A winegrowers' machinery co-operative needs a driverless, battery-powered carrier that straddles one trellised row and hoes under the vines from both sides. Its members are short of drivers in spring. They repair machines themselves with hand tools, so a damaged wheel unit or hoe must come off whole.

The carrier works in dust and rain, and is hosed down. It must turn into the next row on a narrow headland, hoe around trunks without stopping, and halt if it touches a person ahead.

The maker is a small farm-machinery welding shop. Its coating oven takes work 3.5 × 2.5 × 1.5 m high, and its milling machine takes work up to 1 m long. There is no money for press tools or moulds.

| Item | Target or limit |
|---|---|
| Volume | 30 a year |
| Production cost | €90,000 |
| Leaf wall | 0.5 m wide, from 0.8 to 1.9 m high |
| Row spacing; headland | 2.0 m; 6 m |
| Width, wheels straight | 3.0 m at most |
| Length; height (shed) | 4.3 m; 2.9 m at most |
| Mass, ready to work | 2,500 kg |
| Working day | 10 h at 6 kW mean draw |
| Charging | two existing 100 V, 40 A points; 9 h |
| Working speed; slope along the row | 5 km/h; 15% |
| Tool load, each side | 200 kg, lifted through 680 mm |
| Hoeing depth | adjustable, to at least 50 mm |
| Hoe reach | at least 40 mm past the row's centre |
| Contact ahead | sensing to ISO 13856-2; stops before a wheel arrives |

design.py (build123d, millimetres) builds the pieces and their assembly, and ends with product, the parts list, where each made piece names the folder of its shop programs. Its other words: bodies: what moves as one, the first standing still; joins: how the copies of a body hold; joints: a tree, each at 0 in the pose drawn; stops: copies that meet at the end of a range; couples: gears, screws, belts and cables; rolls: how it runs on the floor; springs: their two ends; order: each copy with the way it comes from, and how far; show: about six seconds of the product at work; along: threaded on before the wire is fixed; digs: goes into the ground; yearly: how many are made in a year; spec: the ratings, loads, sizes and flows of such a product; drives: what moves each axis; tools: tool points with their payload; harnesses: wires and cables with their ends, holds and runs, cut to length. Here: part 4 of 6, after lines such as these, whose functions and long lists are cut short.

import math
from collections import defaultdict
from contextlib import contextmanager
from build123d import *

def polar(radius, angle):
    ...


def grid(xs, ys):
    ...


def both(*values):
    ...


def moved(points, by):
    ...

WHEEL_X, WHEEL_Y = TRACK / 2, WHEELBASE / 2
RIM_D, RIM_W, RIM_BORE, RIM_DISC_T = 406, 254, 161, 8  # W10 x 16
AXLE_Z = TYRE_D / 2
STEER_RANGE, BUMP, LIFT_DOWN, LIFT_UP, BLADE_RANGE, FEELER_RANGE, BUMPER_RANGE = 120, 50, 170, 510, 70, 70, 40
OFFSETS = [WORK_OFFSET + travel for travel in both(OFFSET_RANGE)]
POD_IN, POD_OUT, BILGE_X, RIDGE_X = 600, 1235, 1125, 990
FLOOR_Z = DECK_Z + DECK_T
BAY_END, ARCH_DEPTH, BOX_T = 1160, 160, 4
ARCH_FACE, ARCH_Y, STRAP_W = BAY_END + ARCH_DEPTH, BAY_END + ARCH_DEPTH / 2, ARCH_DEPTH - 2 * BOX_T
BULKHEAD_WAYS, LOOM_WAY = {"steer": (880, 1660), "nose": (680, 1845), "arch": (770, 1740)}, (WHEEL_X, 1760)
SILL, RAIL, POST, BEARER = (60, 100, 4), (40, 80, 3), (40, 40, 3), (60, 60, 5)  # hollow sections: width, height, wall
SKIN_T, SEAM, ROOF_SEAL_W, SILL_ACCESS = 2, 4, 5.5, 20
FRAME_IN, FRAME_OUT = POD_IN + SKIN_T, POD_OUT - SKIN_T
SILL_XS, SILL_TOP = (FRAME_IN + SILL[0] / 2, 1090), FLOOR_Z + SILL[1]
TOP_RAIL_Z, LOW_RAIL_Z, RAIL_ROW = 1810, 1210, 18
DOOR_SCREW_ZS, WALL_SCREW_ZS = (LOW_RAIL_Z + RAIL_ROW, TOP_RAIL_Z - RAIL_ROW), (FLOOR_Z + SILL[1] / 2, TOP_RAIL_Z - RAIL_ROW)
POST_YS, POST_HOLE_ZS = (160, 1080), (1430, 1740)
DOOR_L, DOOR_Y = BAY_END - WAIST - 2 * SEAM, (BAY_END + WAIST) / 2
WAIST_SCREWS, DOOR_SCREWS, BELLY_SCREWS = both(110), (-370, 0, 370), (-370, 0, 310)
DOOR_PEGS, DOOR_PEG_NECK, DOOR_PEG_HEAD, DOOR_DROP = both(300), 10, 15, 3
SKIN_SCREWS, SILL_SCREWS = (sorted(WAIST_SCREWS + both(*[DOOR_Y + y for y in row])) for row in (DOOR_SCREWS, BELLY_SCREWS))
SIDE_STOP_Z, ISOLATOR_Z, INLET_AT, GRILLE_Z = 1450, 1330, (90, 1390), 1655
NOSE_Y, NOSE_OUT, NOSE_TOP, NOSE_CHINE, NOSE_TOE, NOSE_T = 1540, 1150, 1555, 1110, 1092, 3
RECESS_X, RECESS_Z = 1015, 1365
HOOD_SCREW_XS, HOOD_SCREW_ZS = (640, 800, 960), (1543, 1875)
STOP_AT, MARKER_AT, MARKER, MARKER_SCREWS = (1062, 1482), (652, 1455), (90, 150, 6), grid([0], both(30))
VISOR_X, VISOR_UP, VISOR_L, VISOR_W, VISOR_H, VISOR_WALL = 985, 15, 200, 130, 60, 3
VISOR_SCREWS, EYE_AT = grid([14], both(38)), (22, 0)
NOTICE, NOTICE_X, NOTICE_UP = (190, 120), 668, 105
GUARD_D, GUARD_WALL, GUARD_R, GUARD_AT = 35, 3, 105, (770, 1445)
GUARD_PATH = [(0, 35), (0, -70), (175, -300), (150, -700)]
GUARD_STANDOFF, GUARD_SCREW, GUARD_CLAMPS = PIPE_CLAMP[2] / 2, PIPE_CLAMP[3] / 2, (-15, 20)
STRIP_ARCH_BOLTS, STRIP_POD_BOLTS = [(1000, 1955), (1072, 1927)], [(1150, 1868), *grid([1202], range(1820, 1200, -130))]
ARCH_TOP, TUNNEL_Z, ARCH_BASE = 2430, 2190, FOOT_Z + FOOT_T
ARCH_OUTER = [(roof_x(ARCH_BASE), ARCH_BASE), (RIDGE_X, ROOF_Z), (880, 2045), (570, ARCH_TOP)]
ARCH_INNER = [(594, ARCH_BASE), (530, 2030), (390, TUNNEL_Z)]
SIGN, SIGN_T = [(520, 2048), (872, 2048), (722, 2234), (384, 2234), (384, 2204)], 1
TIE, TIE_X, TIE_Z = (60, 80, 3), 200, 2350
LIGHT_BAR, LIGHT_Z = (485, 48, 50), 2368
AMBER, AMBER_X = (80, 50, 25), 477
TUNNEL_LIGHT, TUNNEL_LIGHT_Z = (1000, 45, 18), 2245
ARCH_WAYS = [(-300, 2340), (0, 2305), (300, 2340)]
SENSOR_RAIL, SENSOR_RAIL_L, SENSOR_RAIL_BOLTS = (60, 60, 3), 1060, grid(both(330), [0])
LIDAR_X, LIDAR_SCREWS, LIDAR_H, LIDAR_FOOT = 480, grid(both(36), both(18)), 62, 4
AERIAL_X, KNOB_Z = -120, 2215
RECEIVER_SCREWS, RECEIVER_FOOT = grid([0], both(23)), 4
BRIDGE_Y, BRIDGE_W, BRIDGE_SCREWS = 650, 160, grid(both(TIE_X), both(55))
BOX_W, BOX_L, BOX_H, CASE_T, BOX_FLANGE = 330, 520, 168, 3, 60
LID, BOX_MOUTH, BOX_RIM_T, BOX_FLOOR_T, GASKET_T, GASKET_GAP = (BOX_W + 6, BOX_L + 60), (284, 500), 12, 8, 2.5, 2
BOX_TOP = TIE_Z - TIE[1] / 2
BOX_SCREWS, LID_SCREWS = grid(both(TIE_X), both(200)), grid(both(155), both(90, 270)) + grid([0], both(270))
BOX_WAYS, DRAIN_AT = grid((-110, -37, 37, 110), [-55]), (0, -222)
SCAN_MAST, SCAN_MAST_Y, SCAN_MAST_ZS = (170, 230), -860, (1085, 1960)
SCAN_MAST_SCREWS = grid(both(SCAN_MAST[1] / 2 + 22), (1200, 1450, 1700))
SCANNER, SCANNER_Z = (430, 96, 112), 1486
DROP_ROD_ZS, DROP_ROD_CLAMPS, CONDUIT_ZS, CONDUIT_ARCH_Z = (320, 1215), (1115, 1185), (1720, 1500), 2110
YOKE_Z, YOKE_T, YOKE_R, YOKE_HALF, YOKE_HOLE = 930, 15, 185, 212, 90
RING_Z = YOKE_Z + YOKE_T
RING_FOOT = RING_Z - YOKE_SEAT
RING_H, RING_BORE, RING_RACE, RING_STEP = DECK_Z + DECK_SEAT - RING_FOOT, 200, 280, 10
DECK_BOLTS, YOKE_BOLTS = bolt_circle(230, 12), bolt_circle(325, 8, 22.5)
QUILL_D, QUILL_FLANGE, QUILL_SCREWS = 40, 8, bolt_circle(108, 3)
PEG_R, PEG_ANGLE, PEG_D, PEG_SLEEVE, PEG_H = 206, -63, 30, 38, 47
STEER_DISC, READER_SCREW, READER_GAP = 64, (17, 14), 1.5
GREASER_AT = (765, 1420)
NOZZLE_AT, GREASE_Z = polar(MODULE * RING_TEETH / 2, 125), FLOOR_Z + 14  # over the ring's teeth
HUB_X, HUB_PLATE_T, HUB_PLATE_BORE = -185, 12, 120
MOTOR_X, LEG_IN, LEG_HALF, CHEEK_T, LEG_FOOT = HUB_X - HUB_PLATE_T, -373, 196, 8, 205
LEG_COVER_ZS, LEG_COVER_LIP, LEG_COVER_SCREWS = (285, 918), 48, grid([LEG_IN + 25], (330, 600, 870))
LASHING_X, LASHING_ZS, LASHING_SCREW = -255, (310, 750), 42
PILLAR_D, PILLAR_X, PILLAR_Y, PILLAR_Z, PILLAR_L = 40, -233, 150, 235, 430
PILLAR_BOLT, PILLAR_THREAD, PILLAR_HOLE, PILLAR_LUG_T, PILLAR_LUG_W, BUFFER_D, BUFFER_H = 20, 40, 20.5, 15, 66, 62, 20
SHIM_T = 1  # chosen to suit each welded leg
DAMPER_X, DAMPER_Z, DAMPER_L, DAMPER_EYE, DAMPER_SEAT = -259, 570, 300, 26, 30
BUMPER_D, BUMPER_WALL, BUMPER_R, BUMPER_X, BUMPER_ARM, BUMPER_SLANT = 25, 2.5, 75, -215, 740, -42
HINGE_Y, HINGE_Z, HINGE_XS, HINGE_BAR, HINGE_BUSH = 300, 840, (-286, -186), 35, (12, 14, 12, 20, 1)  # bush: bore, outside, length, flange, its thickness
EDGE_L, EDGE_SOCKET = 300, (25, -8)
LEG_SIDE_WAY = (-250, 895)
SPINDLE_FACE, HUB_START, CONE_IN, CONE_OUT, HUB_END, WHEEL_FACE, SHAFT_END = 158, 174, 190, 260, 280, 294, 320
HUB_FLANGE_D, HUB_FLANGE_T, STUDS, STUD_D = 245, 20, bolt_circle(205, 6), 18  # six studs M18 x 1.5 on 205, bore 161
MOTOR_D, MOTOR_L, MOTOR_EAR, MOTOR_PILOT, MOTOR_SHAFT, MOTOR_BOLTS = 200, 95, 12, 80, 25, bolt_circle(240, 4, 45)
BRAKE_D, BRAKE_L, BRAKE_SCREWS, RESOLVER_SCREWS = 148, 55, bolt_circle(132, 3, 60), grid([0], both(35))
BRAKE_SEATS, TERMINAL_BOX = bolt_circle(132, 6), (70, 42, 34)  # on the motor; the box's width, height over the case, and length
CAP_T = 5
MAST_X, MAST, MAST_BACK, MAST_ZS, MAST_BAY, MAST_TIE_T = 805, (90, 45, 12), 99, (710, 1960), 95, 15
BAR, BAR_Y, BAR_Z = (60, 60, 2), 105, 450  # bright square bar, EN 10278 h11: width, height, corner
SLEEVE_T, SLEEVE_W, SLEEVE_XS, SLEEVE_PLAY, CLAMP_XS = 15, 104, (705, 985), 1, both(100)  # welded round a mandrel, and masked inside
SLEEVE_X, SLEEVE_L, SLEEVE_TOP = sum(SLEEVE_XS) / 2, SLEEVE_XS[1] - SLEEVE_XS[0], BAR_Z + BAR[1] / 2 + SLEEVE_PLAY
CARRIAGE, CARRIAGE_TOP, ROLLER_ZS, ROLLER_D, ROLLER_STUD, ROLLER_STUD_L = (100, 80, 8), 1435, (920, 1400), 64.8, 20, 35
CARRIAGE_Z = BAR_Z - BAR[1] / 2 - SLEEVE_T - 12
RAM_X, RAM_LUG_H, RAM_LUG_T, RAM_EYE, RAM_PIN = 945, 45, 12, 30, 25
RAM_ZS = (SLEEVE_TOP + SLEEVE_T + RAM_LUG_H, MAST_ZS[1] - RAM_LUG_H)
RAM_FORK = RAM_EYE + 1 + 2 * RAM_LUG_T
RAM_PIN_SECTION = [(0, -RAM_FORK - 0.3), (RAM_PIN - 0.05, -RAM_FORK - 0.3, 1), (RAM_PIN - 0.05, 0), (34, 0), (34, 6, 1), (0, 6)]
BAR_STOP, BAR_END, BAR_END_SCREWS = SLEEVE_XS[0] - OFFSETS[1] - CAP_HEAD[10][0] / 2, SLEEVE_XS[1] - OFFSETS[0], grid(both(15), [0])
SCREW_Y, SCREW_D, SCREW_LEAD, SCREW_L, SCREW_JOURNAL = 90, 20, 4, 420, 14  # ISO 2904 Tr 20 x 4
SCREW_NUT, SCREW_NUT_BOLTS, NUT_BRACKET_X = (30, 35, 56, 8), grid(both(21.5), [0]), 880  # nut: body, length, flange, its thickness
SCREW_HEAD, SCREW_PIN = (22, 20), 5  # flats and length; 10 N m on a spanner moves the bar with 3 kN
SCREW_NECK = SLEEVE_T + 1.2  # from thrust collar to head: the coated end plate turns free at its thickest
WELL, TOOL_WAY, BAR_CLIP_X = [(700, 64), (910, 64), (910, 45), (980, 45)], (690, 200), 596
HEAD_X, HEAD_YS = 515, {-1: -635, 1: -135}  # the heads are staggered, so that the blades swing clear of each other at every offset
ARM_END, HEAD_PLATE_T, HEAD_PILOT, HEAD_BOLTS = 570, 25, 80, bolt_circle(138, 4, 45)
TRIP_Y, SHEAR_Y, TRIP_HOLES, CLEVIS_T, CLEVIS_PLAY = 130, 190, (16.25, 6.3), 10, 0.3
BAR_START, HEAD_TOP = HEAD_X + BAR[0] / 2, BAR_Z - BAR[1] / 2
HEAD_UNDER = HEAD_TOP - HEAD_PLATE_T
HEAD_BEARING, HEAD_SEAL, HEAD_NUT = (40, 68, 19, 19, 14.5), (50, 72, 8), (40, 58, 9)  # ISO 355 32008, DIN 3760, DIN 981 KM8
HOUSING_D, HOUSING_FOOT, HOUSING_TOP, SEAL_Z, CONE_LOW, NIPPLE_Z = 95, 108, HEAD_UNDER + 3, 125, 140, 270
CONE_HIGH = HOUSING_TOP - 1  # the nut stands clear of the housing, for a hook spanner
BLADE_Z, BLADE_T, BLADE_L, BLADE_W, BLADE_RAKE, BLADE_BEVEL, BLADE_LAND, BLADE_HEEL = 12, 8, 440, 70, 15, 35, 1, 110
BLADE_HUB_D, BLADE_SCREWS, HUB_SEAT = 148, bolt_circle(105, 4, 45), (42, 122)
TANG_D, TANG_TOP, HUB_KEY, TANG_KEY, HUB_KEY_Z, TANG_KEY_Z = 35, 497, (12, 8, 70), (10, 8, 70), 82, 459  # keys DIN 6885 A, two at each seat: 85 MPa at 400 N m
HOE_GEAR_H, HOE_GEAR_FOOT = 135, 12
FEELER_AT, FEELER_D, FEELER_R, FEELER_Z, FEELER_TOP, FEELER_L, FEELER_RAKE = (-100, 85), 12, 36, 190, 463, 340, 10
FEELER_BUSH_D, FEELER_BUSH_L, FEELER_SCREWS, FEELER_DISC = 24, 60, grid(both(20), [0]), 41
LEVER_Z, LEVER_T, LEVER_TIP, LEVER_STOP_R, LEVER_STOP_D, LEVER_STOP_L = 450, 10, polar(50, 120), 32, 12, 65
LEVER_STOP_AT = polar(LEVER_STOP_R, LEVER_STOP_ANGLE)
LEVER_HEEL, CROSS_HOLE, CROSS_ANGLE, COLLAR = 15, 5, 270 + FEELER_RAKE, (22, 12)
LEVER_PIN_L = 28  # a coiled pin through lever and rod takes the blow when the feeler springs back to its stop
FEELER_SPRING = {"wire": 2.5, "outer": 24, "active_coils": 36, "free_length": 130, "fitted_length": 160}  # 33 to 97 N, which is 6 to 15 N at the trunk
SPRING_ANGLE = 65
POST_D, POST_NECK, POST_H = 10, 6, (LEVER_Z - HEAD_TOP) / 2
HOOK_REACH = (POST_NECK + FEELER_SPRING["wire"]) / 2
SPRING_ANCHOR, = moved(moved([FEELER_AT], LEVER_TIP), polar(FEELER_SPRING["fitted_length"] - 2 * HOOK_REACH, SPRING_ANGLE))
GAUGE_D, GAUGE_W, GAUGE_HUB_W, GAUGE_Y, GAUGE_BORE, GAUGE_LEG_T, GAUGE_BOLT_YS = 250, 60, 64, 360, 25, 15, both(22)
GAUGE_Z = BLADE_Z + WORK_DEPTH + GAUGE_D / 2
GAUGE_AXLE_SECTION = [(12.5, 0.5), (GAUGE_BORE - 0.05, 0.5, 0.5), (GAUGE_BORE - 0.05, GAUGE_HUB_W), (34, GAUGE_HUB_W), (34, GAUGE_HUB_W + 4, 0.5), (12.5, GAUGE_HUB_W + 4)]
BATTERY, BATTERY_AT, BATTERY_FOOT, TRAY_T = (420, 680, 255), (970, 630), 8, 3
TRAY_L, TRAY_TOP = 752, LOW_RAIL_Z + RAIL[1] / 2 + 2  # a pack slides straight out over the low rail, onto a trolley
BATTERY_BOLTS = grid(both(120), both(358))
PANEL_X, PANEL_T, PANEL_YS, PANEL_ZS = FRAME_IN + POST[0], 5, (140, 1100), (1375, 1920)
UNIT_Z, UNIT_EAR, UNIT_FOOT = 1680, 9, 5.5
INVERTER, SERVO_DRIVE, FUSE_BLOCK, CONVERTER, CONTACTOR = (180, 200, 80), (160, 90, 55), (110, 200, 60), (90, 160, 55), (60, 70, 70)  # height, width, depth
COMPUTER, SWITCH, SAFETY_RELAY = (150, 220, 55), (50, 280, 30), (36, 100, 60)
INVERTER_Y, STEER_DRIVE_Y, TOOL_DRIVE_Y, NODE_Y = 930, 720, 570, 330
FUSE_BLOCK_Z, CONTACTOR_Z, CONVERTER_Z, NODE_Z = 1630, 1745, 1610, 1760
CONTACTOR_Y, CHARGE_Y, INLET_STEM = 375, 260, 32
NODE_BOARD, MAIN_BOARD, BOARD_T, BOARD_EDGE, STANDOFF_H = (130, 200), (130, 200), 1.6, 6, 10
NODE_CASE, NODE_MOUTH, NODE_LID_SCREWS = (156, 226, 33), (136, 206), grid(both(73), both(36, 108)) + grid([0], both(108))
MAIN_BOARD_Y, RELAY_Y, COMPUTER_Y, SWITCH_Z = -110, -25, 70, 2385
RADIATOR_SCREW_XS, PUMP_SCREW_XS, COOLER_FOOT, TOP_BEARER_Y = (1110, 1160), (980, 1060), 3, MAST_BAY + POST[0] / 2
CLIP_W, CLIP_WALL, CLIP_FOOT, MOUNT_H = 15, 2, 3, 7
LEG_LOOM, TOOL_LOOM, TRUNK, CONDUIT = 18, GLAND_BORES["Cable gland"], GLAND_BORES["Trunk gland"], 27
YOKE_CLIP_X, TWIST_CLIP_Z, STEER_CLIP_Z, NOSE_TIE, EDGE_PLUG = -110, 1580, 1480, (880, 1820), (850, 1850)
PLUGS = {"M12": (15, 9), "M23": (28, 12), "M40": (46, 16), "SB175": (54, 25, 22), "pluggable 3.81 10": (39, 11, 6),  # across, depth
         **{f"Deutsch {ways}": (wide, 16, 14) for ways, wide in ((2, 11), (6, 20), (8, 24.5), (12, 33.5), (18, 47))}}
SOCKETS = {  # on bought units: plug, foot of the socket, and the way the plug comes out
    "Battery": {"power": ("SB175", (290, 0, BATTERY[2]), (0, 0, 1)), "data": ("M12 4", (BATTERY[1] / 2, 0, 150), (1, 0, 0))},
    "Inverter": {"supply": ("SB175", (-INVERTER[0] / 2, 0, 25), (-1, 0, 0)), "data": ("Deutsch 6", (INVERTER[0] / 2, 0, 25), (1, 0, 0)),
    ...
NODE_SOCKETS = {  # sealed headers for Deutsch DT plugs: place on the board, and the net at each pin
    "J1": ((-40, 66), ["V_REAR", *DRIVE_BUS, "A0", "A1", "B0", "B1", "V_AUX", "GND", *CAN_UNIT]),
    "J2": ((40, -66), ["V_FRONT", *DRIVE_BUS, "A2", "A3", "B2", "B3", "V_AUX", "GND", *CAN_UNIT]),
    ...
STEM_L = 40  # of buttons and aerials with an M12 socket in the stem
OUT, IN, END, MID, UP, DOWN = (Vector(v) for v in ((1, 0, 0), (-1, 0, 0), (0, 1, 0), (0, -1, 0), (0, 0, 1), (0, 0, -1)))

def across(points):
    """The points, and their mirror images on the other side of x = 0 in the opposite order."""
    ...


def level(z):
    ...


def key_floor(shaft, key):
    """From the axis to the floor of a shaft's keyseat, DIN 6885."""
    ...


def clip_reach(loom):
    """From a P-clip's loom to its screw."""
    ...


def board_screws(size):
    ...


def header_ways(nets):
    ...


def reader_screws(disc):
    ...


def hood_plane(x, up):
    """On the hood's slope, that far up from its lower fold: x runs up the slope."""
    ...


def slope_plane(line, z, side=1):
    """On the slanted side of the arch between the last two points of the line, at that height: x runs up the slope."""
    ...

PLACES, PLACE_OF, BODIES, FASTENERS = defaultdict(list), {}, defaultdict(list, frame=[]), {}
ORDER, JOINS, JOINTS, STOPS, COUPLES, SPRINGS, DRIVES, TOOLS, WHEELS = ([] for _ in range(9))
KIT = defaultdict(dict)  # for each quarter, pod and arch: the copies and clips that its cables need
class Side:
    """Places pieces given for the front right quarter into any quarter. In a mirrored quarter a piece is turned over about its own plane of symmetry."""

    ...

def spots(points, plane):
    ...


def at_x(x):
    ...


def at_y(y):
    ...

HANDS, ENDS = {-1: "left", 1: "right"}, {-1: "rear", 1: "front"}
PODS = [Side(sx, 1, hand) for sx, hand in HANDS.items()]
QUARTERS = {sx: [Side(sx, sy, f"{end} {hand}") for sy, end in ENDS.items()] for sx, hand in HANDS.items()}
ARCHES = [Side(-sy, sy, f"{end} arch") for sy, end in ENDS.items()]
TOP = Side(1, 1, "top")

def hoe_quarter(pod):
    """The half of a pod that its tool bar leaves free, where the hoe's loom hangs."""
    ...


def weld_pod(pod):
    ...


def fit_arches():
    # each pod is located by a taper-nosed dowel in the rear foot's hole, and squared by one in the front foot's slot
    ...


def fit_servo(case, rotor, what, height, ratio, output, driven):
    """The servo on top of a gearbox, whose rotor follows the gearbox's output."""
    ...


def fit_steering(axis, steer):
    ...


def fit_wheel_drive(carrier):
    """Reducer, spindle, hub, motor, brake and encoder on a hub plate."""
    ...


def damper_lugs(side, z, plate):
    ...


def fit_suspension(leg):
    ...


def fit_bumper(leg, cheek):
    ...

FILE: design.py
def fit_leg(q):
    axis = q.about(WHEEL_X, WHEEL_Y, 0)
    leg, sprung = axis.on("leg"), q.sy > 0
    steer = leg.joint("steering", "hinge", axis, (0, 0, RING_FOOT + RING_H / 2), UP, range=both(STEER_RANGE))
    with leg.bench("leg", DOWN):
        yoke = q.kit["Yoke"] = leg.plate("Opposite yoke" if q.mirrored else "Yoke", YOKE_T, (0, 0, YOKE_Z))
        peg = leg.put("Stop peg", (*polar(PEG_R, PEG_ANGLE), RING_Z), weld=yoke)
        plate = leg.plate("Strut plate" if sprung else "Hub plate", HUB_PLATE_T, (MOTOR_X, 0, 0), OUT, come=DOWN, weld=yoke)
        if sprung:
            damper_lugs(leg, DAMPER_Z + DAMPER_L, plate)
        cheeks = [leg.plate("Cheek", CHEEK_T, (0, y, 0), MID, come=DOWN, weld=(yoke, plate)) for y in (-LEG_HALF, LEG_HALF + CHEEK_T)]
        if sprung:
            leg.plate("Foot plate", PILLAR_LUG_T, (PILLAR_X, 0, PILLAR_Z), DOWN, weld=cheeks)
            for y, way, cheek in zip(both(PILLAR_Y), (DOWN, UP), cheeks):
                leg.plate("Pillar lug", PILLAR_LUG_T, (PILLAR_X, y, PILLAR_Z + PILLAR_L + SHIM_T + PILLAR_LUG_T * (y < 0)), way, come=IN, weld=(cheek, plate))
            for way, cheek in zip((MID, END), cheeks):
                normal = way.cross(UP)
                leg.plate("Leg rib", HUB_PLATE_T, OUT * (HUB_X + MOTOR_X) / 2 - normal * HUB_PLATE_T / 2 + way * (LEG_HALF + CHEEK_T), normal, way, come=way, weld=cheek)
            fit_bumper(leg, cheeks[1])
        leg.put("Peg sleeve", (*polar(PEG_R, PEG_ANGLE), RING_Z + PEG_H), DOWN, come=UP, press=peg)
        leg.put("Quill", (0, 0, RING_FOOT))
        leg.screws("Cap screw", 6, 20, spots(QUILL_SCREWS, level(RING_FOOT + QUILL_FLANGE)))
        leg.put("Steer encoder ring", (0, 0, FLOOR_Z), glue=leg.kit["Quill"])
        leg.put("Slewing gear ring", (0, 0, RING_FOOT))
        axis.put("Slewing inner ring", (0, 0, RING_FOOT), together=True)
        leg.screws("Cap screw", 12, 35, spots(YOKE_BOLTS, level(YOKE_Z)), DOWN)
        q.kit["yoke clip"] = leg.clip("Leg clip", LEG_LOOM, (YOKE_CLIP_X, clip_reach(LEG_LOOM), YOKE_Z), DOWN, MID)
        for z in LASHING_ZS[:2 - sprung]:  # the bumper's spring takes the upper one's place
            leg.put("Lashing eye", (LASHING_X, LEG_HALF + CHEEK_T, z), END, UP)
            leg.screws("Cap screw", 8, 16, [(LASHING_X, LEG_HALF + 2 * CHEEK_T, z + step) for step in both(LASHING_SCREW)], END)
        fit_wheel_drive(fit_suspension(leg) if sprung else leg)
    axis.put("Grease nozzle", (*NOZZLE_AT, FLOOR_Z))
    q.put("Greaser", (*GREASER_AT, FLOOR_Z))
    fit_steering(axis, steer)


def fit_wheel(q):
    wheel = q.about(WHEEL_X, WHEEL_Y, AXLE_Z).on("wheel")
    wheel.put("Rim", z=OUT)
    tyre = wheel.put("Tyre", z=wheel.way(OUT), x=wheel.way(END), together=True)  # every tread points the same way
    wheel.several("Wheel nut", spots(STUDS, Plane((HUB_X + WHEEL_FACE + RIM_DISC_T, 0, 0), UP, OUT)), OUT)
    WHEELS.append([wheel.body, tyre])


def pin_ram(side, z):
    side.put("Ram pin", (RAM_X, RAM_FORK / 2, z), END)
    tip = RAM_FORK / 2 + RAM_PIN_SECTION[0][1]
    side.put("End washer", (RAM_X, tip, z), MID)
    side.screws("Hex bolt", 10, 20, [(RAM_X, tip - CAP_T, z)], MID)


def fit_feeler(head):
    """A trunk turns the feeler 100 ahead of the blade; the controller swings the blade back, and keeps it there until the wheels have carried it past."""
    pivot = head.about(*FEELER_AT, 0)
    feeler, plate = pivot.on("feeler"), head.kit["Head plate"]
    pivot.put("Feeler bush", (0, 0, HEAD_UNDER), come=DOWN)
    pivot.screws("Cap screw", 5, 16, spots(FEELER_SCREWS, level(HEAD_UNDER - 6)), DOWN)
    stop = pivot.put("Lever stop", (*LEVER_STOP_AT, HEAD_UNDER), press=plate)
    pivot.put("Encoder reader", (0, -FEELER_DISC / 2, HEAD_TOP), x=MID)
    pivot.screws("Cap screw", 3, 16, spots(reader_screws(FEELER_DISC), Plane((0, 0, HEAD_TOP + 10), MID, UP)))
    head.put("Spring anchor", (*SPRING_ANCHOR, HEAD_TOP))
    collar_z = HEAD_UNDER - FEELER_BUSH_L - COLLAR[1] - 0.3
    with head.bench("feeler", DOWN):
        rod = feeler.put("Feeler", x=polar(1, 180 + FEELER_RAKE))
        feeler.put("Shaft collar", (0, 0, collar_z), x=END)
        feeler.screws("Set screw", 5, 8, [(0, FEELER_D / 2 + 8, collar_z + COLLAR[1] / 2)], END)
    feeler.put("Feeler encoder ring", (0, 0, HEAD_TOP + 0.55), glue=rod)
    with head.bench("feeler lever", UP):
        lever = feeler.plate("Feeler lever", LEVER_T, (0, 0, LEVER_Z))
        feeler.put("Spring anchor", (*LEVER_TIP, LEVER_Z), DOWN)
    feeler.put("Lever pin", (*polar(-LEVER_PIN_L / 2, CROSS_ANGLE), LEVER_Z + LEVER_T / 2), Vector(polar(1, CROSS_ANGLE)), far=LEVER_PIN_L + 3, press=(lever, rod))
    pull = Vector(polar(1, SPRING_ANGLE))
    hook = Vector(*SPRING_ANCHOR, HEAD_TOP + POST_H) + pull * HOOK_REACH
    spring = head.put("Feeler spring", hook, -pull, come=IN)
    SPRINGS.append({"copy": spring, "from": [head.body, head.point(hook)], "to": [feeler.body, head.point(hook - pull * FEELER_SPRING["fitted_length"])]})
    swing = feeler.joint("feeler", "hinge", head, (0, 0, HEAD_UNDER), UP * head.sx, range=[0, FEELER_RANGE])
    STOPS.extend({"joint": swing, "at": at, "between": [lever, stop]} for at in (0, FEELER_RANGE))


def fit_hoe(head):
    blade, case = head.on("blade"), head.about(0, 0, HEAD_TOP)
    rotor, rake = case.on("hoe rotor"), Vector(polar(1, 180 + BLADE_RAKE))
    with head.bench("hoe spindle", DOWN):
        housing = head.put("Hoe housing", y=END)
        head.put("Grease nipple", (0, HOUSING_D / 2, NIPPLE_Z), END)
        with head.bench("hoe shaft", DOWN):
            spindle = blade.put("Hoe spindle", x=rake)
            blade.put("Hoe bearing cone", (0, 0, CONE_LOW + HEAD_BEARING[2]), DOWN, come=UP, press=spindle)
            head.put("Hoe bearing cup", (0, 0, CONE_LOW + HEAD_BEARING[2]), DOWN, together=True, press=housing)
        blade.put("Hoe bearing cone", (0, 0, CONE_HIGH - HEAD_BEARING[2]), press=spindle)
        head.put("Hoe bearing cup", (0, 0, CONE_HIGH - HEAD_BEARING[2]), together=True, press=housing)
        blade.put("Hoe nut", (0, 0, CONE_HIGH))
        head.put("Hoe seal", (0, 0, SEAL_Z + HEAD_SEAL[2]), DOWN, press=housing)  # its lip faces out, so that fresh grease purges the gap
        for way in (rake, -rake):
            blade.put("Tang key", way * key_floor(TANG_D, TANG_KEY) + UP * TANG_KEY_Z, way, UP)
            blade.put("Hub key", way * key_floor(HEAD_BEARING[0], HUB_KEY) + UP * HUB_KEY_Z, way, UP)
            blade.path(way * HUB_KEY[1], DOWN * 100)
        blade.put("Blade hub", x=rake, come=DOWN)
        blade.put("Shaft cap", (0, 0, HUB_SEAT[0]), DOWN)
        blade.screws("Hex bolt", 12, 25, [(0, 0, HUB_SEAT[0] - CAP_T)], DOWN)
    case.put("Hoe gear case")
    output = blade.put("Hoe gear output", (0, 0, HEAD_TOP), x=rake, together=True)
    rotor.put("Hoe gear input", (0, 0, HOE_GEAR_H), together=True)
    case.screws("Cap screw", 10, 50, spots(HEAD_BOLTS, level(HOE_GEAR_FOOT)))
    swing = blade.joint("blade", "hinge", head, (0, 0, CONE_LOW), UP * head.sx, range=[0, BLADE_RANGE])
    motor = fit_servo(case, rotor, "Hoe", HOE_GEAR_H, 100 * head.sx, output, swing)
    DRIVES.append({"joint": swing, "by": motor, "rated": 285, "peak": 400, "speed": 180, "brake": True})  # 3.2 N m x 100 x 0.9; clay at 6 km/h takes 135 N m at 30 deep, 265 at 60
    blade.put("Blade", (0, 0, BLADE_Z), x=rake, come=DOWN)
    blade.screws("Countersunk screw", 10, 25, spots(BLADE_SCREWS, Plane((0, 0, BLADE_Z), rake, UP)), DOWN)


def fit_gauge_wheel(head):
    face = BAR[0] / 2
    head.plate("Gauge leg", GAUGE_LEG_T, (face, GAUGE_Y, 0), OUT)
    head.screws("Hex bolt", 12, 30, [(face + GAUGE_LEG_T, GAUGE_Y + y, BAR_Z) for y in GAUGE_BOLT_YS], OUT)
    wheel = head.on("gauge wheel")
    with head.bench("gauge wheel", IN):
        head.put("Gauge axle", (face, GAUGE_Y, GAUGE_Z), IN)
        head.put("Gauge wheel core", (face, GAUGE_Y, GAUGE_Z), IN, come=OUT)
        wheel.put("Gauge wheel", (face - (GAUGE_HUB_W - GAUGE_W) / 2, GAUGE_Y, GAUGE_Z), IN, together=True)
    head.screws("Hex bolt", 12, 100, [(face - GAUGE_AXLE_SECTION[-1][1], GAUGE_Y, GAUGE_Z)], IN)
    head.nuts(12, [(face + GAUGE_LEG_T, GAUGE_Y, GAUGE_Z)], OUT)
    wheel.joint("gauge wheel", "hinge", head, (0, GAUGE_Y, GAUGE_Z), IN)


def skin_screws(side, points, z, into=None, grip=SKIN_T, far=0):
    side.screws("Button screw", 6, 16 if into else 10, points, z, far, into, grip)


def screw_belly(side, ys, sill_ys):
    for x, sill in zip(SILL_XS, side.kit["sills"]):
        skin_screws(side, [(x, y, FLOOR_Z - SKIN_T) for y in sill_ys], DOWN, sill, far=45)
    skin_screws(side, [(POD_OUT, y, LOW_RAIL_Z - RAIL_ROW) for y in ys], OUT, side.kit["rails"][2])


def screw_door(side, x, ys):
    for z, rail in zip(DOOR_SCREW_ZS, side.kit["rails"][::-1]):
        skin_screws(side, [(x, y, z) for y in ys], OUT, rail, x - FRAME_OUT)


def fit_lift(pod):
    carriage = Side(pod.sx, pod.sx, pod.name).on("carriage")  # the left one is the right one turned round
    ram = [pod.put("Ram barrel", (RAM_X, 0, RAM_ZS[1]), come=DOWN), carriage.put("Ram rod", (RAM_X, 0, RAM_ZS[0]), together=True)]
    pin_ram(pod, RAM_ZS[1])
    pod.put("Waist belly", come=DOWN, far=650)
    screw_belly(pod, WAIST_SCREWS, WAIST_SCREWS)
    for q in QUARTERS[pod.sx]:
        with q.bench("belly", DOWN, 12):
            q.put("Opposite belly" if q.mirrored else "Belly", (0, DOOR_Y, 0), y=END)
            q.put("Cable gland" if q is hoe_quarter(pod) else "Blanking plug", (*TOOL_WAY, FLOOR_Z - SKIN_T), DOWN)
            q.put("Stem nut", (*TOOL_WAY, FLOOR_Z))
        screw_belly(q.about(0, DOOR_Y, 0), DOOR_SCREWS, BELLY_SCREWS)
    fit_carriage(carriage)
    pin_ram(carriage, RAM_ZS[0])
    lift = carriage.joint("lift", "slide", pod, (MAST_X, 0, ROLLER_ZS[0]), UP, range=[-LIFT_DOWN, LIFT_UP])
    DRIVES.append({"joint": lift, "by": ram, "rated": 5000, "peak": 8000, "speed": 100, "brake": True})  # the brake is the cylinder's holding valve
    fit_tool_bar(carriage.about(0, BAR_Y, BAR_Z), pod.on("tool bar").about(HEAD_X, HEAD_YS[pod.sx], 0))


def fit_carriage(carriage):
    sleeve = carriage.about(SLEEVE_X, BAR_Y, 0)
    with carriage.bench("carriage", DOWN):
        top = sleeve.put("Sleeve top", (0, 0, SLEEVE_TOP))
        walls = [sleeve.put(piece, Vector(0, play, BAR_Z + SLEEVE_PLAY / 2) + way * BAR[0] / 2, way, come=DOWN, weld=top) for piece, way, play in (("Sleeve side", MID, 0), ("Clamp pad", END, SLEEVE_PLAY))]
        bottom = sleeve.put("Sleeve plate", (0, 0, HEAD_TOP - SLEEVE_T), come=DOWN, weld=walls)
        carriage.plate("Nut bracket", SLEEVE_T, (NUT_BRACKET_X, BAR_Y + SCREW_Y, BAR_Z), OUT, come=END, weld=walls[1])
        for way in (END, MID):
            carriage.put("Ram lug", Vector(RAM_X, 0, RAM_ZS[0]) + way * (RAM_FORK / 2 - RAM_LUG_T), way, DOWN, come=UP, weld=top)
        channel = carriage.put("Carriage", (MAST_X, CARRIAGE[1] / 2, CARRIAGE_Z), y=MID, come=MID, weld=(top, bottom))
        carriage.plate("Carriage web", CHEEK_T, (MAST_X, CHEEK_T - CARRIAGE[1] / 2, 0), MID, weld=channel)
        for way in (IN, OUT):
            carriage.several("Guide roller", [Vector(MAST_X, 0, z) + way * CARRIAGE[0] / 2 for z in ROLLER_ZS], way)
            carriage.nuts(ROLLER_STUD, [Vector(MAST_X, 0, z) + way * (CARRIAGE[0] / 2 - CARRIAGE[2]) for z in ROLLER_ZS], -way, 29)


def fit_head(head):
    """The hoe and its feeler on their plate, hung on the tool arm by a pivot bolt and a shear bolt."""
    inside = BAR[0] / 2 + CLEVIS_PLAY
    with head.bench("head", MID, 250):
        plate = head.plate("Head plate", HEAD_PLATE_T, (0, 0, HEAD_UNDER))
        for x in (inside, -inside - CLEVIS_T):
            head.plate("Head clevis", CLEVIS_T, (x, 0, BAR_Z), OUT, come=UP, weld=plate)
        fit_hoe(head)
    for y, d, length in ((TRIP_Y, 16, 100), (SHEAR_Y, 6, 90)):
        head.put(f"Shank bolt M{d}x{length}", (inside + CLEVIS_T, y, BAR_Z), OUT, far=length + 3)
        head.nuts(d, [(-inside - CLEVIS_T, y, BAR_Z)], IN)
    fit_feeler(head)
    TOOLS.append({"on": plate, "at": head.point(0, 0, HEAD_UNDER), "payload_kg": 200})


def fit_tool_bar(sleeve, head):
    bar, kit, holds_by = sleeve.on("tool bar"), sleeve.kit, []
    screw, end_face = sleeve.on("offset screw").about(BAR_END, SCREW_Y, 0), BAR_END + SLEEVE_T
    offset = bar.joint("offset", "slide", sleeve, (SLEEVE_X, 0, 0), sleeve.way(OUT), range=OFFSETS, holds_by=holds_by)
    for k, x in enumerate(CLAMP_XS, 1):  # tightened to 50 N m, each presses the bar on the sleeve's far side with 20 kN
        tip = Vector(SLEEVE_X + x, BAR[0] / 2, SLEEVE_PLAY / 2)
        with sleeve.bench(f"clamp bolt {k}", END, 30):
            clamp, = sleeve.screws("Hex bolt", 12, 25, [tip + END * 25], END)
            sleeve.put("Jam nut", tip + END * (SLEEVE_PLAY + SLEEVE_T), END, come=MID)
    nut = sleeve.put("Offset nut", (NUT_BRACKET_X, SCREW_Y, 0), IN, END)
    sleeve.path(IN * SCREW_NUT[1], END * 150)
    sleeve.screws("Cap screw", 6, 20, spots(moved(SCREW_NUT_BOLTS, (SCREW_Y, 0)), at_x(NUT_BRACKET_X - SCREW_NUT[3])), IN)
    spindle = screw.put("Offset screw", z=OUT, x=END, far=SCREW_L)
    with sleeve.bench("hoe", IN, BAR_END - SLEEVE_XS[0] + 20):
        square = bar.put("Tool bar")
        head.put("Tool arm", (0, 0, BAR_Z), y=END, come=IN, weld=square)
        fit_head(head)
        kit["bar clip"] = bar.clip("Tool clip", TOOL_LOOM, (BAR_CLIP_X, -BAR[0] / 2, 0), MID, IN)
    stop, = bar.screws("Cap screw", 10, 16, [(BAR_STOP, 0, BAR[1] / 2)])
    bar.path(UP * 40, END * 500)
    end_plate = bar.plate("Bar end plate", SLEEVE_T, (BAR_END, 0, 0), OUT)
    bar.screws("Cap screw", 10, 30, spots(BAR_END_SCREWS, at_x(end_face)), OUT)
    drive = screw.put("Screw head", (SCREW_NECK, 0, 0), OUT, END)
    screw.put("Screw pin", (SCREW_NECK + SCREW_HEAD[1] / 2, 0, -SCREW_HEAD[0] / 2), press=(drive, spindle))
    holds_by += [clamp, square]
    turn = screw.joint("offset screw", "hinge", bar, (SLEEVE_T / 2, 0, 0), sleeve.way(OUT))
    COUPLES.append({"follows": turn, "drive": offset, "ratio": 360 / SCREW_LEAD, "between": [spindle, nut], "unit": True})
    STOPS.extend({"joint": offset, "at": at, "between": pair} for at, *pair in zip(OFFSETS, (end_plate, stop), (kit["Clamp pad"], kit["Sleeve top"])))


def node_seat(rear):
    """The node case's foot, laid so that the same sockets face forward in both pods."""
    return Plane(rear.point(PANEL_X + PANEL_T, NODE_Y, NODE_Z), UP * rear.sx, rear.way(OUT))

def fit_node(rear):
    node, seat = Side(1, 1, rear.name), node_seat(rear)
    axes, lid = (seat.z_dir, seat.x_dir), seat.offset(NODE_CASE[2] + GASKET_GAP)
    node.unit("Node case", NODE_CASE, seat.origin, *axes, far=150)
    with node.bench("node board", seat.z_dir):
        board = node.put("Node board", seat.offset(STANDOFF_H).origin, *axes)
        for ref, (at, nets) in NODE_SOCKETS.items():
            node.kit[ref] = node.put(f"Header {header_ways(nets)}-way", seat.offset(STANDOFF_H + BOARD_T).from_local_coords(at), *axes, solder=board)
    node.screw_board(NODE_BOARD, seat)
    node.put("Node gasket", seat.offset(NODE_CASE[2]).origin, *axes)
    node.put("Node lid", lid.origin, *axes)
    node.screws("Cap screw", 4, 12, spots(NODE_LID_SCREWS, lid.offset(CASE_T)), seat.z_dir, 120)


def fit_electrics(pod):
    face, under = PANEL_X + PANEL_T, TOP_RAIL_Z - POST[1] / 2
    rear, front = QUARTERS[pod.sx]
    pod.put("Coolant pump", (0, TOP_BEARER_Y, under), come=DOWN)
    skin_screws(pod, [(x, TOP_BEARER_Y, under - COOLER_FOOT) for x in PUMP_SCREW_XS], DOWN, front.kit["Top bearer"], COOLER_FOOT)
    pod.path(DOWN * 140, END * 250, OUT * 500)
    pod.put("Radiator", (0, 0, under), come=DOWN)
    for q in (rear, front):
        skin_screws(q, [(x, TOP_BEARER_Y, under - COOLER_FOOT) for x in RADIATOR_SCREW_XS], DOWN, q.kit["Top bearer"], COOLER_FOOT)
        q.path(DOWN * 140, OUT * 500)
    for q, panel in ((rear, "Node panel"), (front, "Power panel")):
        q.kit["panel"] = q.plate(panel, PANEL_T, (PANEL_X, 0, 0), OUT, far=200)
        for y, post in zip(POST_YS, q.kit["posts"]):
            skin_screws(q, [(face, y, z) for z in POST_HOLE_ZS], OUT, post, PANEL_T)
        q.unit("Inverter", INVERTER, (face, INVERTER_Y, UNIT_Z), OUT)
        for job, y in (("steer drive", STEER_DRIVE_Y), ("tool drive", TOOL_DRIVE_Y)):
            q.kit[job] = q.unit("Servo drive", SERVO_DRIVE, (face, y, UNIT_Z), OUT)
    front.unit("Fuse block", FUSE_BLOCK, (face, NODE_Y, FUSE_BLOCK_Z), OUT)
    front.unit("Contactor", CONTACTOR, (face, CONTACTOR_Y, CONTACTOR_Z), OUT)
    front.unit("Charge contactor", CONTACTOR, (face, CHARGE_Y, CONTACTOR_Z), OUT)
    rear.unit("Converter", CONVERTER, (face, NODE_Y, CONVERTER_Z), OUT)
    fit_node(rear)
    with pod.bench("switch panel", OUT):
        pod.plate("Switch panel", CASE_T, (FRAME_OUT, 0, 0), OUT)
        pod.stop_button((FRAME_OUT + CASE_T, 0, SIDE_STOP_Z), OUT, CASE_T)
        for piece, nut, at in (("Isolator", "Stem nut", (0, ISOLATOR_Z)), ("Charge inlet", "Inlet nut", INLET_AT)):
            pod.put(piece, (FRAME_OUT + CASE_T, *at), OUT)
            pod.put(nut, (FRAME_OUT, *at), IN)
    screw_door(pod, FRAME_OUT + CASE_T, WAIST_SCREWS)
    for q in (rear, front):
        q.put("Battery", (*BATTERY_AT, TRAY_TOP), x=MID, come=OUT, far=520)
        q.screws("Cap screw", 10, 30, spots(moved(BATTERY_BOLTS, BATTERY_AT), level(TRAY_TOP + BATTERY_FOOT)), into=q.kit["Battery tray"], grip=BATTERY_FOOT)


def fit_lamps(arch):
    """Each is plugged to the lead that hangs out of its hole, and then screwed on."""
    arch.lamp("Light bar", LIGHT_BAR, (0, ARCH_FACE, LIGHT_Z), END, "Arch face")
    arch.kit["ambers"] = [arch.lamp("Amber lamp", AMBER, (x, ARCH_FACE, LIGHT_Z), END, "Arch face") for x in both(AMBER_X)]
    arch.lamp("Tunnel light", TUNNEL_LIGHT, (0, BAY_END, TUNNEL_LIGHT_Z), MID, "Arch back")
    shoulder = slope_plane(ARCH_OUTER, KNOB_Z)
    arch.put("Stop receiver", shoulder.origin + END * ARCH_Y, shoulder.z_dir, shoulder.x_dir)
    arch.about(0, ARCH_Y, 0).screws("Cap screw", 5, 16, spots(RECEIVER_SCREWS, shoulder.offset(RECEIVER_FOOT)), shoulder.z_dir, 60, arch.kit["Top strap"], RECEIVER_FOOT)


def fit_arch_gear(arch):
    for x, z in ARCH_WAYS:
        arch.put("Blind grommet" if x and arch.sy > 0 else "Grommet", (x, BAY_END, z), MID)
    arch.unit("Sensor switch", SWITCH, (0, BAY_END, SWITCH_Z), MID, into=arch.kit["Arch back"])
    rail = arch.about(0, ARCH_Y, ARCH_TOP + SENSOR_RAIL[1] / 2)
    top = SENSOR_RAIL[1] / 2
    tube = rail.put("Sensor rail", y=MID)
    rail.screws("Cap screw", 8, 20, spots(SENSOR_RAIL_BOLTS, level(SENSOR_RAIL[2] - top)), into=arch.kit["Top strap"], grip=SENSOR_RAIL[2])
    rail.rivet_nuts(6, [(AERIAL_X, 0, top)], UP, tube)
    rail.put("Radio aerial", (AERIAL_X, 0, top), x=MID)
    arch.kit["lidars"] = rail.several("Lidar", [(x, 0, top) for x in both(LIDAR_X)], x=MID)
    rail.screws("Cap screw", 5, 16, spots(across(moved(LIDAR_SCREWS, (LIDAR_X, 0))), level(top + LIDAR_FOOT)), into=tube, grip=LIDAR_FOOT)
    arch.kit["cameras"] = [rail.put("Corner camera", way * SENSOR_RAIL_L / 2, way, MID) for way in (IN, OUT)]
    skin_screws(rail, [(x, -SENSOR_RAIL[0] / 2, 0) for x in both(SENSOR_RAIL_L / 2 - 14)], MID)
    bridge = arch.about(0, BRIDGE_Y, TIE_Z + TIE[1] / 2)
    bridge.plate("Aerial bridge", CASE_T)
    for screws, tie in zip((BRIDGE_SCREWS[:2], BRIDGE_SCREWS[2:]), TOP.kit["ties"][::arch.sx]):
        skin_screws(bridge, spots(screws, level(CASE_T)), UP, tie, CASE_T)
    bridge.put("Satellite aerial", (0, 0, CASE_T))
    bridge.put("Stem nut", z=DOWN)


def fit_control_box():
    box, floor = TOP.about(0, 0, BOX_TOP), CASE_T + BOX_FLOOR_T - BOX_H
    with box.bench("control box", DOWN):
        shell = box.put("Control box")
        ends = [arch.put("Box end", (0, 0, BOX_TOP), y=END, weld=shell) for arch in ARCHES]
        box.put("Box floor", (0, 0, floor - BOX_FLOOR_T), glue=shell)
        box.put("Drain plug", (*DRAIN_AT, -BOX_H), DOWN)
        box.put("Camera nut", (*DRAIN_AT, CASE_T - BOX_H))
        for arch in ARCHES:
            outer, seat = "Blanking plug" if arch.sy > 0 else "Trunk gland", arch.about(0, BOX_L / 2 - 4, BOX_TOP)
            arch.kit["glands"] = [seat.put(piece, (x, 0, z), END) for piece, (x, z) in zip((outer, "Data gland", "Trunk gland", outer), BOX_WAYS)]
            seat.several("Stem nut", spots(BOX_WAYS, at_y(-CASE_T)), MID)
        box.put("Box rim", glue=ends)  # the bead of adhesive also fills the folds along both sides
        seat = Plane((0, MAIN_BOARD_Y, floor), END, UP)
        box.several("Standoff", spots(board_screws(MAIN_BOARD), seat))
        box.put("Main board", seat.offset(STANDOFF_H).origin, x=END)
        box.screw_board(MAIN_BOARD, seat)
        box.unit("Safety relay", SAFETY_RELAY, (0, RELAY_Y, floor), UP, END)
        box.unit("Computer", COMPUTER, (0, COMPUTER_Y, floor), UP, END)
    for screws, tie in zip((BOX_SCREWS[:2], BOX_SCREWS[2:]), TOP.kit["ties"]):
        skin_screws(box, spots(screws, level(-CASE_T)), DOWN, tie, CASE_T)


def fit_nose(q):
    q.stop_button((STOP_AT[0], NOSE_Y, STOP_AT[1]), END, NOSE_T)
    nose, slope = q.kit["Opposite nose" if q.mirrored else "Nose"], hood_plane(VISOR_X, VISOR_UP)
    q.put("Edge trim", ((POD_IN + RECESS_X) / 2, NOSE_Y - NOSE_T / 2, RECESS_Z - 5), come=DOWN, glue=nose)
    q.put("Marker", (MARKER_AT[0], NOSE_Y, MARKER_AT[1]), END)
    q.screws("Button screw", 5, 16, spots(moved(MARKER_SCREWS, MARKER_AT), at_y(NOSE_Y + MARKER[2])), END)
    q.plate("Edge strip", BOX_T, (0, ARCH_FACE + BOX_T, 0), MID, come=END)
    arch_face = KIT[f"{ENDS[q.sy]} arch"]["Arch face"]
    for bolts, host in ((STRIP_ARCH_BOLTS, arch_face), (STRIP_POD_BOLTS, q.kit["Portal"])):
        q.screws("Button screw", 8, 20, spots(bolts, at_y(ARCH_FACE + BOX_T)), END, into=host, grip=BOX_T)
    q.plate("Warning panel", SIGN_T, (0, ARCH_FACE + SIGN_T, 0), MID, come=END, glue=arch_face)
    with q.bench("hood", END):
        hood = q.put("Opposite hood" if q.mirrored else "Hood", y=END)
        eye_at = slope.from_local_coords(EYE_AT)
        q.put("Nose camera", eye_at, slope.z_dir, slope.x_dir)
        q.put("Camera nut", eye_at - slope.z_dir * SKIN_T, -slope.z_dir, slope.x_dir)
        q.put("Visor", slope.origin, slope.z_dir, slope.x_dir)
        q.several("Tapping screw", spots(VISOR_SCREWS, slope.offset(-SKIN_T)), -slope.z_dir)
        q.put("Notice plate", hood_plane(NOTICE_X, NOTICE_UP).origin, slope.z_dir, slope.x_dir, glue=hood)
    for y, z, host in zip((NOSE_Y, ARCH_FACE), HOOD_SCREW_ZS, (nose, q.kit["Portal"])):
        skin_screws(q, [(x, y + SKIN_T, z) for x in HOOD_SCREW_XS], END, host)


def clamp_tube(side, piece, path, seats, z, at, x):
    """An upright tube, plugged at both ends, in two-part pipe clamps on a face that looks along z."""
    row = z.cross(UP)
    bases = side.several("Pipe clamp", seats, z, x=row)
    origin = Vector(at) + z * GUARD_STANDOFF
    line = [origin + x * along + UP * up for along, up in path]
    with side.bench(piece.lower(), z, 60):
        tube = side.put(piece, origin, x=x, clamp=bases)
        for end, before in (line[:2], line[:-3:-1]):
            side.put("Round plug", end, (end - before).normalized(), x.cross(UP), press=tube)
    caps = [Vector(seat) + z * 2 * GUARD_STANDOFF for seat in seats]
    side.several("Pipe clamp", caps, -z, x=row, come=z, clamp=tube)
    side.screws("Cap screw", 6, 70, [cap + row * step for cap in caps for step in both(GUARD_SCREW)], z)


def fit_roof(side, piece, middle, screws):
    if middle:
        with side.bench("roof", UP):
            roof = side.put(piece, (0, middle, 0))
            for way in (MID, END):
                side.put("Roof seal", END * middle + way * (DOOR_L + ROOF_SEAL_W) / 2, come=way, glue=roof)
    else:
        side.put(piece)
    side.path(UP * 115, *[END * 400] * (middle == 0), OUT * 700)
    for x, way, rail in zip((POD_IN, POD_OUT), (IN, OUT), side.kit["rails"]):
        skin_screws(side, [(x, middle + y, TOP_RAIL_Z + RAIL_ROW) for y in screws], way, rail)


def fit_covers(pod):
    fit_roof(pod, "Waist roof", 0, WAIST_SCREWS)
    for q in QUARTERS[pod.sx]:
        fit_roof(q, "Roof", DOOR_Y, DOOR_SCREWS)
        pegs = [(FRAME_OUT, DOOR_Y + y, DOOR_SCREW_ZS[1]) for y in DOOR_PEGS]
        q.rivet_nuts(6, pegs, OUT, pod.kit["Door rail"])
        q.several("Door peg", pegs, OUT)
        q.put("Door", (POD_OUT, DOOR_Y, 0), OUT, y=UP)
        q.path(UP * DOOR_DROP, OUT * 60)
        screw_door(q, POD_OUT, [DOOR_Y + y for y in DOOR_SCREWS])
        leg = q.about(WHEEL_X, WHEEL_Y, 0).on("leg")
        leg.put("Leg cover", come=IN)
        for way in (MID, END):
            skin_screws(leg, spots(LEG_COVER_SCREWS, at_y(way.Y * (LEG_HALF + CHEEK_T + SKIN_T))), way)
        seat = Vector(GUARD_AT[0], NOSE_Y, GUARD_AT[1])
        clamp_tube(q, "Cane guard", GUARD_PATH, [seat + UP * z for z in GUARD_CLAMPS], END, seat, END if q.name == "rear right" else IN)  # the one by the mast is swung out of the row
        fit_wheel(q)


def fit_walls():
    for pod, wall in zip(PODS, ("Tunnel wall", "Mast wall")):
        pod.plate(wall, SKIN_T, (POD_IN, 0, 0), OUT, come=IN)
        for z, host in zip(WALL_SCREW_ZS, (pod.kit["sills"][0], pod.kit["rails"][0])):
            skin_screws(pod, [(POD_IN, y, z) for y in SKIN_SCREWS], IN, host)
    mast, web = TOP.about(POD_IN, SCAN_MAST_Y, 0), -SCAN_MAST[0]
    with mast.bench("scanner mast", IN):
        channel = mast.put("Scanner mast")
        mast.plate("Rod backing", CHEEK_T, (web + CASE_T, 0, 0), OUT, weld=channel)
    mast.screws("Button screw", 8, 16, spots(SCAN_MAST_SCREWS, at_x(-CASE_T)), IN)
    mast.unit("Scanner", SCANNER, (web, 0, SCANNER_Z), IN, into=channel)
    clamp_tube(mast, "Drop rod", grid([0], DROP_ROD_ZS), [(web, 0, z) for z in DROP_ROD_CLAMPS], IN, (web, 0, 0), OUT)
    under = slope_plane(ARCH_INNER, CONDUIT_ARCH_Z, -1)
    TOP.kit["conduit clips"] = [TOP.clip("Conduit clip", CONDUIT, under.origin + MID * (ARCH_Y - clip_reach(CONDUIT)), under.z_dir, MID, into=ARCHES[0].kit["Under strap"]),
                                *[mast.clip("Conduit clip", CONDUIT, (web / 2, -SCAN_MAST[1] / 2, z), MID, OUT, into=channel) for z in CONDUIT_ZS]]


def lay_out():
    for pod in PODS:
        weld_pod(pod)
    fit_arches()
    for pod in PODS:
        for q in QUARTERS[pod.sx]:
            fit_leg(q)
        fit_lift(pod)
        fit_electrics(pod)
    for pod in PODS:
        fit_gauge_wheel(pod.on("tool bar").about(HEAD_X, HEAD_YS[pod.sx], 0))
    for arch in ARCHES:
        fit_arch_gear(arch)
    fit_control_box()
    for arch in ARCHES:
        fit_lamps(arch)
    fit_walls()
    for pod in PODS:
        for q in QUARTERS[pod.sx]:
            fit_nose(q)
        fit_covers(pod)
    rim = TOP.about(0, 0, BOX_TOP + BOX_RIM_T)
    rim.put("Lid gasket", glue=TOP.kit["Box rim"])
    rim.put("Box lid", (0, 0, GASKET_GAP))
    rim.screws("Button screw", 5, 10, spots(LID_SCREWS, level(GASKET_GAP + SKIN_T)))


lay_out()


# Isolators: each pod's wake line runs through one pole of its own isolator, along the trunks, and through the second pole of the other pod's.
#   Locking off either one opens the contactors inside all four packs, and the whole machine is dead.
# 100 V, PACKS: a pod's two packs (125 A fuse each) feed one bar of its fuse block. On that bar lie the converter (10 A fuse, AWG14), the charge
#   contactor and the link through the front arch to the other pod (50 A, 16 mm2), so 24 V is there before the contactor closes.
# 100 V, +100V: PACKS -> contactor (146 A, 95 mm2) -> second bar -> each inverter (53 A on a flat pack; 80 A slow, 35 mm2) and servo drive (10 A, AWG14).
#   Both poles float. The blocks' insulation monitors measure in turn against their earth leads, and report over CAN.
#   The units are bonded to the frame by their bare panel, the motors by a core of their own.
# Charging: the socket is dead until a plug's pilot pin completes the charge contactor's coil circuit. That pin parts first, and while it is made it
#   holds the pod's contactor open, and the stop relay is not reset. The packs steer the charger over CAN.
# 24 V: the converter of each pod (12.7 A drawn, limited to 16) -> node board -> fuses for the drives' logic and brakes, the auxiliaries and the trunk.
#   The two trunks share the main board's 8 A: lamps 3 A, stop circuit 0.8 A, computer 1 A, and 1.6 A for each switch with the sensors that it feeds.
# The pods are vented through their doors and open round the lifts. Their units are sealed, and so is each node board in its case.
# Wheel motor, brake and encoder: the inverter, by the leg loom. Steering servo and output encoder: a servo drive, by the steering loom.
# Hoe servo and feeler encoder: one tool drive, by the hoe loom. Lift cylinder: the other, whose brake output opens the holding valve.
#   The float valve has its own output on the node board. Both valves shut without current, so a stop holds the hoe where it is.
# Stop: two loops run through the six buttons, both safety edges and both radio receivers to the safety relay. Opening either drops both of its outputs
#   (STO1, STO2). Each of these alone takes the torque off every drive, lets the brakes close and drops the contactors.
HARNESSES = []
PANEL_FACE, INLET_BACK = PANEL_X + PANEL_T, Vector(FRAME_OUT + CASE_T - STEM_L, *INLET_AT)
COLOURS = ("brown", "white", "blue", "black", "grey", "pink", "violet", "orange", "green", "yellow", "red", "grey-pink", "red-blue", "white-green", "brown-green", "white-yellow")
LIVE = "orange sleeve"  # on everything that carries 100 V
DRIP = Vector(0, 120, -20)  # before a gland of the control box, each cable dips below it
PHASES, UNSWITCHED, READER_NETS = ["U", "V", "W"], ("PACKS", "-100V"), ["5V", "0V", "D+", "D-"]


class Loom:
    """A harness whose points are given as for that side's pieces."""

    def __init__(self, side, what, after):
        self.side, self.ends, self.holds, self.runs, self.wires, self.cables = side, {}, {}, [], [], []
        self.step = next(step for step in ORDER if after in step.get("put", ()))
        self.lengths = iter(FREE_LENGTHS.get(f"{side.name} {what}", FREE_LENGTHS.get(what, ())))
        HARNESSES.append({"name": f"{side.name} {what}", "after": after, "ends": self.ends, "holds": self.holds, "runs": self.runs, "wires": self.wires, "cables": self.cables})

    def plug(self, key, copy, socket=None, **more):
        """In one of a bought unit's sockets, or in its stem."""
        by, foot, out = ("M12 8", (0, 0, 10 - STEM_L), DOWN) if socket is None else SOCKETS[copy.rsplit("-", 1)[0]][socket]
        frame, depth = Plane(PLACE_OF[copy]), (PLUGS.get(by) or PLUGS[by.split()[0]])[-1]
        out, row = (frame.from_local_coords(v) - frame.origin for v in (out, END))
        self.ends[key] = {"on": copy, "by": by, "at": frame.from_local_coords(foot) + out * (depth + 1), "out": out, "row": row, "keyed": "labelled, and cut to reach its own socket", **more}

    def end(self, key, copy, by, at, out, row=None, **more):
        self.ends[key] = {"on": copy, "by": by, "at": self.side.point(at), "out": self.side.way(out), **({"row": self.side.way(row)} if row else {}), **more}

    def board(self, key, copy, ref, **more):
        self.ends[key] = {"board": copy, "ref": ref, **more}

    def node(self, key, ref, height=130):
        """In one of the node board's headers; gives a point in front of it."""
        rear = QUARTERS[self.side.sx][0]
        self.plug(key, rear.kit[ref], "loom")
        return self.side.way(node_seat(rear).offset(height).from_local_coords(NODE_SOCKETS[ref][0]))

    def hold(self, key, at, along, tie=None):
        """A cable tie on that copy, or a loose breakout."""
        self.holds[key] = {**({"tie": tie} if tie else {}), "at": self.side.point(at), "along": self.side.way(along)}

    def mount(self, key, copy, seat, z, along, bundle, *way_out):
        """A tie on a mount that is bonded to that copy just before the harness is laid."""
        side = Side(self.side.sx, self.side.sy, self.side.name, body=next(body for body in BODIES if copy in BODIES[body]))
        self.hold(key, Vector(seat) + z * (MOUNT_H + bundle / 2), along, side.put("Tie mount", seat, z, along, glue=copy))
        side.path(*way_out or [z * 100])
        ORDER.insert(ORDER.index(self.step), ORDER.pop())
        return key

    def gland(self, copy, at):
        self.holds["gland"] = {"by": copy, "at": self.side.point(at), "along": END}
        return "gland"

    def lane(self, z, ys, bundle):
        """Ties on the drive panels, each named by its y; a negative y lies in the other half of the pod."""
        for y in ys:
            self.hold(f"tie {y}", (PANEL_FACE + bundle / 2 + 0.5, y, z), END, QUARTERS[self.side.sx][y * self.side.sy > 0].kit["panel"])
        return [f"tie {y}" for y in ys]

    def run(self, *way, **more):
        via = []
        for k, step in enumerate(way, 1):
            via += [self.side.point(step)] if not isinstance(step, str) else [step] if k == len(way) else [step, next(self.lengths, 0)]
        self.runs.append({"via": via, **more})

    def pair(self, a, b, size, amps, first=1, nets=("+100V", "-100V")):
        for k, (net, colour) in enumerate(zip(nets, ("red", "black"))):
            self.wires.append([net, f"{a}.{first + k}", f"{b}.{k + 1}", f"{size} flex {colour}", amps])

    def cable(self, kind, d, a, b, nets, amps=(), first=1, to=1):
        loads = [*amps, *[0.1] * len(nets)]
        self.cables.append({"kind": kind, "d": d, "from": a, "to": b, "cores": [[net, str(first + k), str(to + k), COLOURS[k], loads[k]] for k, net in enumerate(nets)]})

    def servo_cable(self, a, b):
        self.cable("4x1+4x0.25 screened robot cable", 8.5, a, b, [*PHASES, "PE", "BRAKE+", "BRAKE-", "DSL+", "DSL-"], [8, 8, 8, 0, 0.5, 0.5])

    def reader_cable(self, a, b):
        self.cable("4x0.14 screened robot cable", 3.8, a, b, READER_NETS)

    def ethernet(self, a, b):
        self.cables.append({"kind": "Cat6", "d": 6, "from": a, "to": b, "amps": 0.4})


def wire_leg(q):
    kit, loom = q.kit, Loom(q, "leg loom", q.kit["Battery"])
    x, y, slant, tail = WHEEL_X, WHEEL_Y, Vector(0, 1, 1).normalized(), WHEEL_X + MOTOR_X - MOTOR_L
    loom.plug("drive", kit["Inverter"], "motor")  # the upper plugs pass bulkhead and deck, so a leg comes off with its loom; the lower ends pass the quill
    loom.plug("inputs", kit["Inverter"], "sensor")
    loom.end("motor", kit["Motor stator"], "screw", (tail + 12, y + (MOTOR_D + TERMINAL_BOX[1]) / 2 - 2, AXLE_Z + TERMINAL_BOX[0] / 2), UP, END, pitch=9)  # the box's gland is left out
    for key, piece, plug, at, radius in (("brake", "Brake body", "M8 3", tail - 25, BRAKE_D / 2), ("encoder", "Motor encoder", "M8 4", tail - BRAKE_L - 10, 28)):
        loom.end(key, kit[piece], plug, Vector(at, y, AXLE_Z) + slant * radius, slant)
    loom.hold("fork", (x - 15, 1060, 1750), (0.3, 1, 0.2))
    loom.holds.update(twist=kit["twist clip"], yoke=kit["yoke clip"], hub=kit["hub clip"])
    loom.run("drive", (920, 960, 1730), "fork", cover=LIVE)
    loom.run("inputs", (900, 955, 1695), "fork")
    # twists along the steering axis, then makes a half loop that takes the wheel's travel
    loom.run("fork", (x, BAY_END, 1762), (x, 1225, 1705), "twist", (x, y, 1100), (x + 4, y, 970), (x - 50, y, 912), "yoke",
             (790, y, 918), (690, y - 45, 900), (655, y - 165, 760), (650, y - 80, 620), "hub", cover="braid")
    loom.run("hub", (685, y + 90, 565), "motor", cover=LIVE)
    loom.run("hub", (660, y + 100, 560), "brake")
    loom.run("hub", (635, y + 95, 550), "encoder")
    loom.wires += [[net, f"drive.{k}", f"motor.{k}", "16 mm2 flex orange", 43] for k, net in enumerate(PHASES, 1)]
    loom.wires.append(["PE", "drive.4", "motor.4", "6 mm2 flex green-yellow"])
    loom.cable("4x0.34 screened robot cable", 4.8, "inputs", "encoder", ["5V", "0V", "SIN", "COS"])
    loom.cable("2x0.5 robot cable", 4.2, "inputs", "brake", ["BRAKE+", "BRAKE-"], [1.7, 1.7], 5)
    if "Safety edge" in kit:
        wire_edge(loom, kit)


def wire_edge(loom, kit):
    """Both stop loops, from a plug pair on the bulkhead down the leg loom and in a bow over the bumper's hinge."""
    hinge, arm, facing = Vector(WHEEL_X + BUMPER_X, WHEEL_Y + HINGE_Y, HINGE_Z), Vector(0, *polar(1, BUMPER_SLANT)), Vector(0, *polar(1, BUMPER_RANGE / 2))
    over, way = OUT.cross(arm) * (BUMPER_D / 2 + 2.5), Vector(WHEEL_X + LEG_SIDE_WAY[0], WHEEL_Y + LEG_HALF, LEG_SIDE_WAY[1])
    socket = hinge + arm * BUMPER_ARM + OUT * BUMPER_R + facing * EDGE_SOCKET[0] - OUT.cross(facing) * EDGE_SOCKET[1]
    loom.end("edge", kit["Safety edge"], "M8 4", socket, IN)
    pair = loom.holds.pop(loom.mount("pair", kit["Bulkhead"], (EDGE_PLUG[0], BAY_END, EDGE_PLUG[1]), MID, OUT, PLUGS["M12"][0] + 1))
    kit["edge plug"] = {"on": pair["tie"], "by": "M12 4", "at": pair["at"], "out": -pair["along"], "mates": f"{loom.side.name} leg loom.loops"}
    loom.ends["loops"] = {**kit["edge plug"], "out": pair["along"], "mates": f"{loom.side.name} signal loom.edge"}
    loom.mount("inside", kit["Yoke"], (way.X, WHEEL_Y + 105, YOKE_Z), DOWN, END, 4.2, DOWN * 20, IN * 250)
    for key, along in (("hinge", 170), ("hoop", 400), ("bend", 630)):
        loom.hold(key, hinge + arm * along + over, arm, kit["Bumper hoop"])
    loom.run("loops", (950, 1100, 1850), (945, 1005, 1790), "fork")
    loom.run("yoke", (790, WHEEL_Y + 16, 919), "inside", way, way + Vector(15, 110, 15), "hinge", "hoop", "bend", "edge")
    loom.cable("4x0.25 robot cable", 4.2, "loops", "edge", NODE_SOCKETS["J7"][1][:4])


def wire_steering(q):
    kit, loom, (x, z) = q.kit, Loom(q, "steering loom", q.kit["Battery"]), BULKHEAD_WAYS["steer"]
    loom.plug("drive", kit["steer drive"], "motor", fitted_in_place=True)
    loom.plug("input", kit["steer drive"], "sensor")
    loom.plug("servo", kit["Steer servo"], "motor")
    loom.end("reader", kit["Encoder reader"], "lead", (WHEEL_X - STEER_DISC / 2 - 14, WHEEL_Y, FLOOR_Z + 10), UP)
    loom.hold("fork", (x, 860, z - 15), END)
    loom.holds["clip"] = kit["steer clip"]
    loom.run("drive", (x - 25, 755, z), "fork", (x, BAY_END, z), (x, 1230, z - 70), "clip", (830, 1230, 1385), (790, 1350, 1355), "servo")
    loom.run("input", (x - 35, 755, z - 30), "fork")
    loom.run("clip", loom.mount("low", kit["Bulkhead"], (915, BAY_END + BOX_T, 1200), END, UP, 4, END * 40, IN * 80, END * 450), "reader")
    loom.servo_cable("drive", "servo")
    loom.reader_cable("input", "reader")
    loom = Loom(q, "grease line", kit["Greaser"])
    loom.end("from", kit["Greaser"], "fitting", (GREASER_AT[0] + 12, GREASER_AT[1], GREASE_Z), OUT)
    loom.end("to", kit["Grease nozzle"], "fitting", (WHEEL_X + NOZZLE_AT[0], WHEEL_Y + NOZZLE_AT[1] + 6, GREASE_Z), END)
    loom.run("from", "to")
    loom.cables.append({"kind": "PU hose 6x4", "d": 6, "from": "from", "to": "to"})
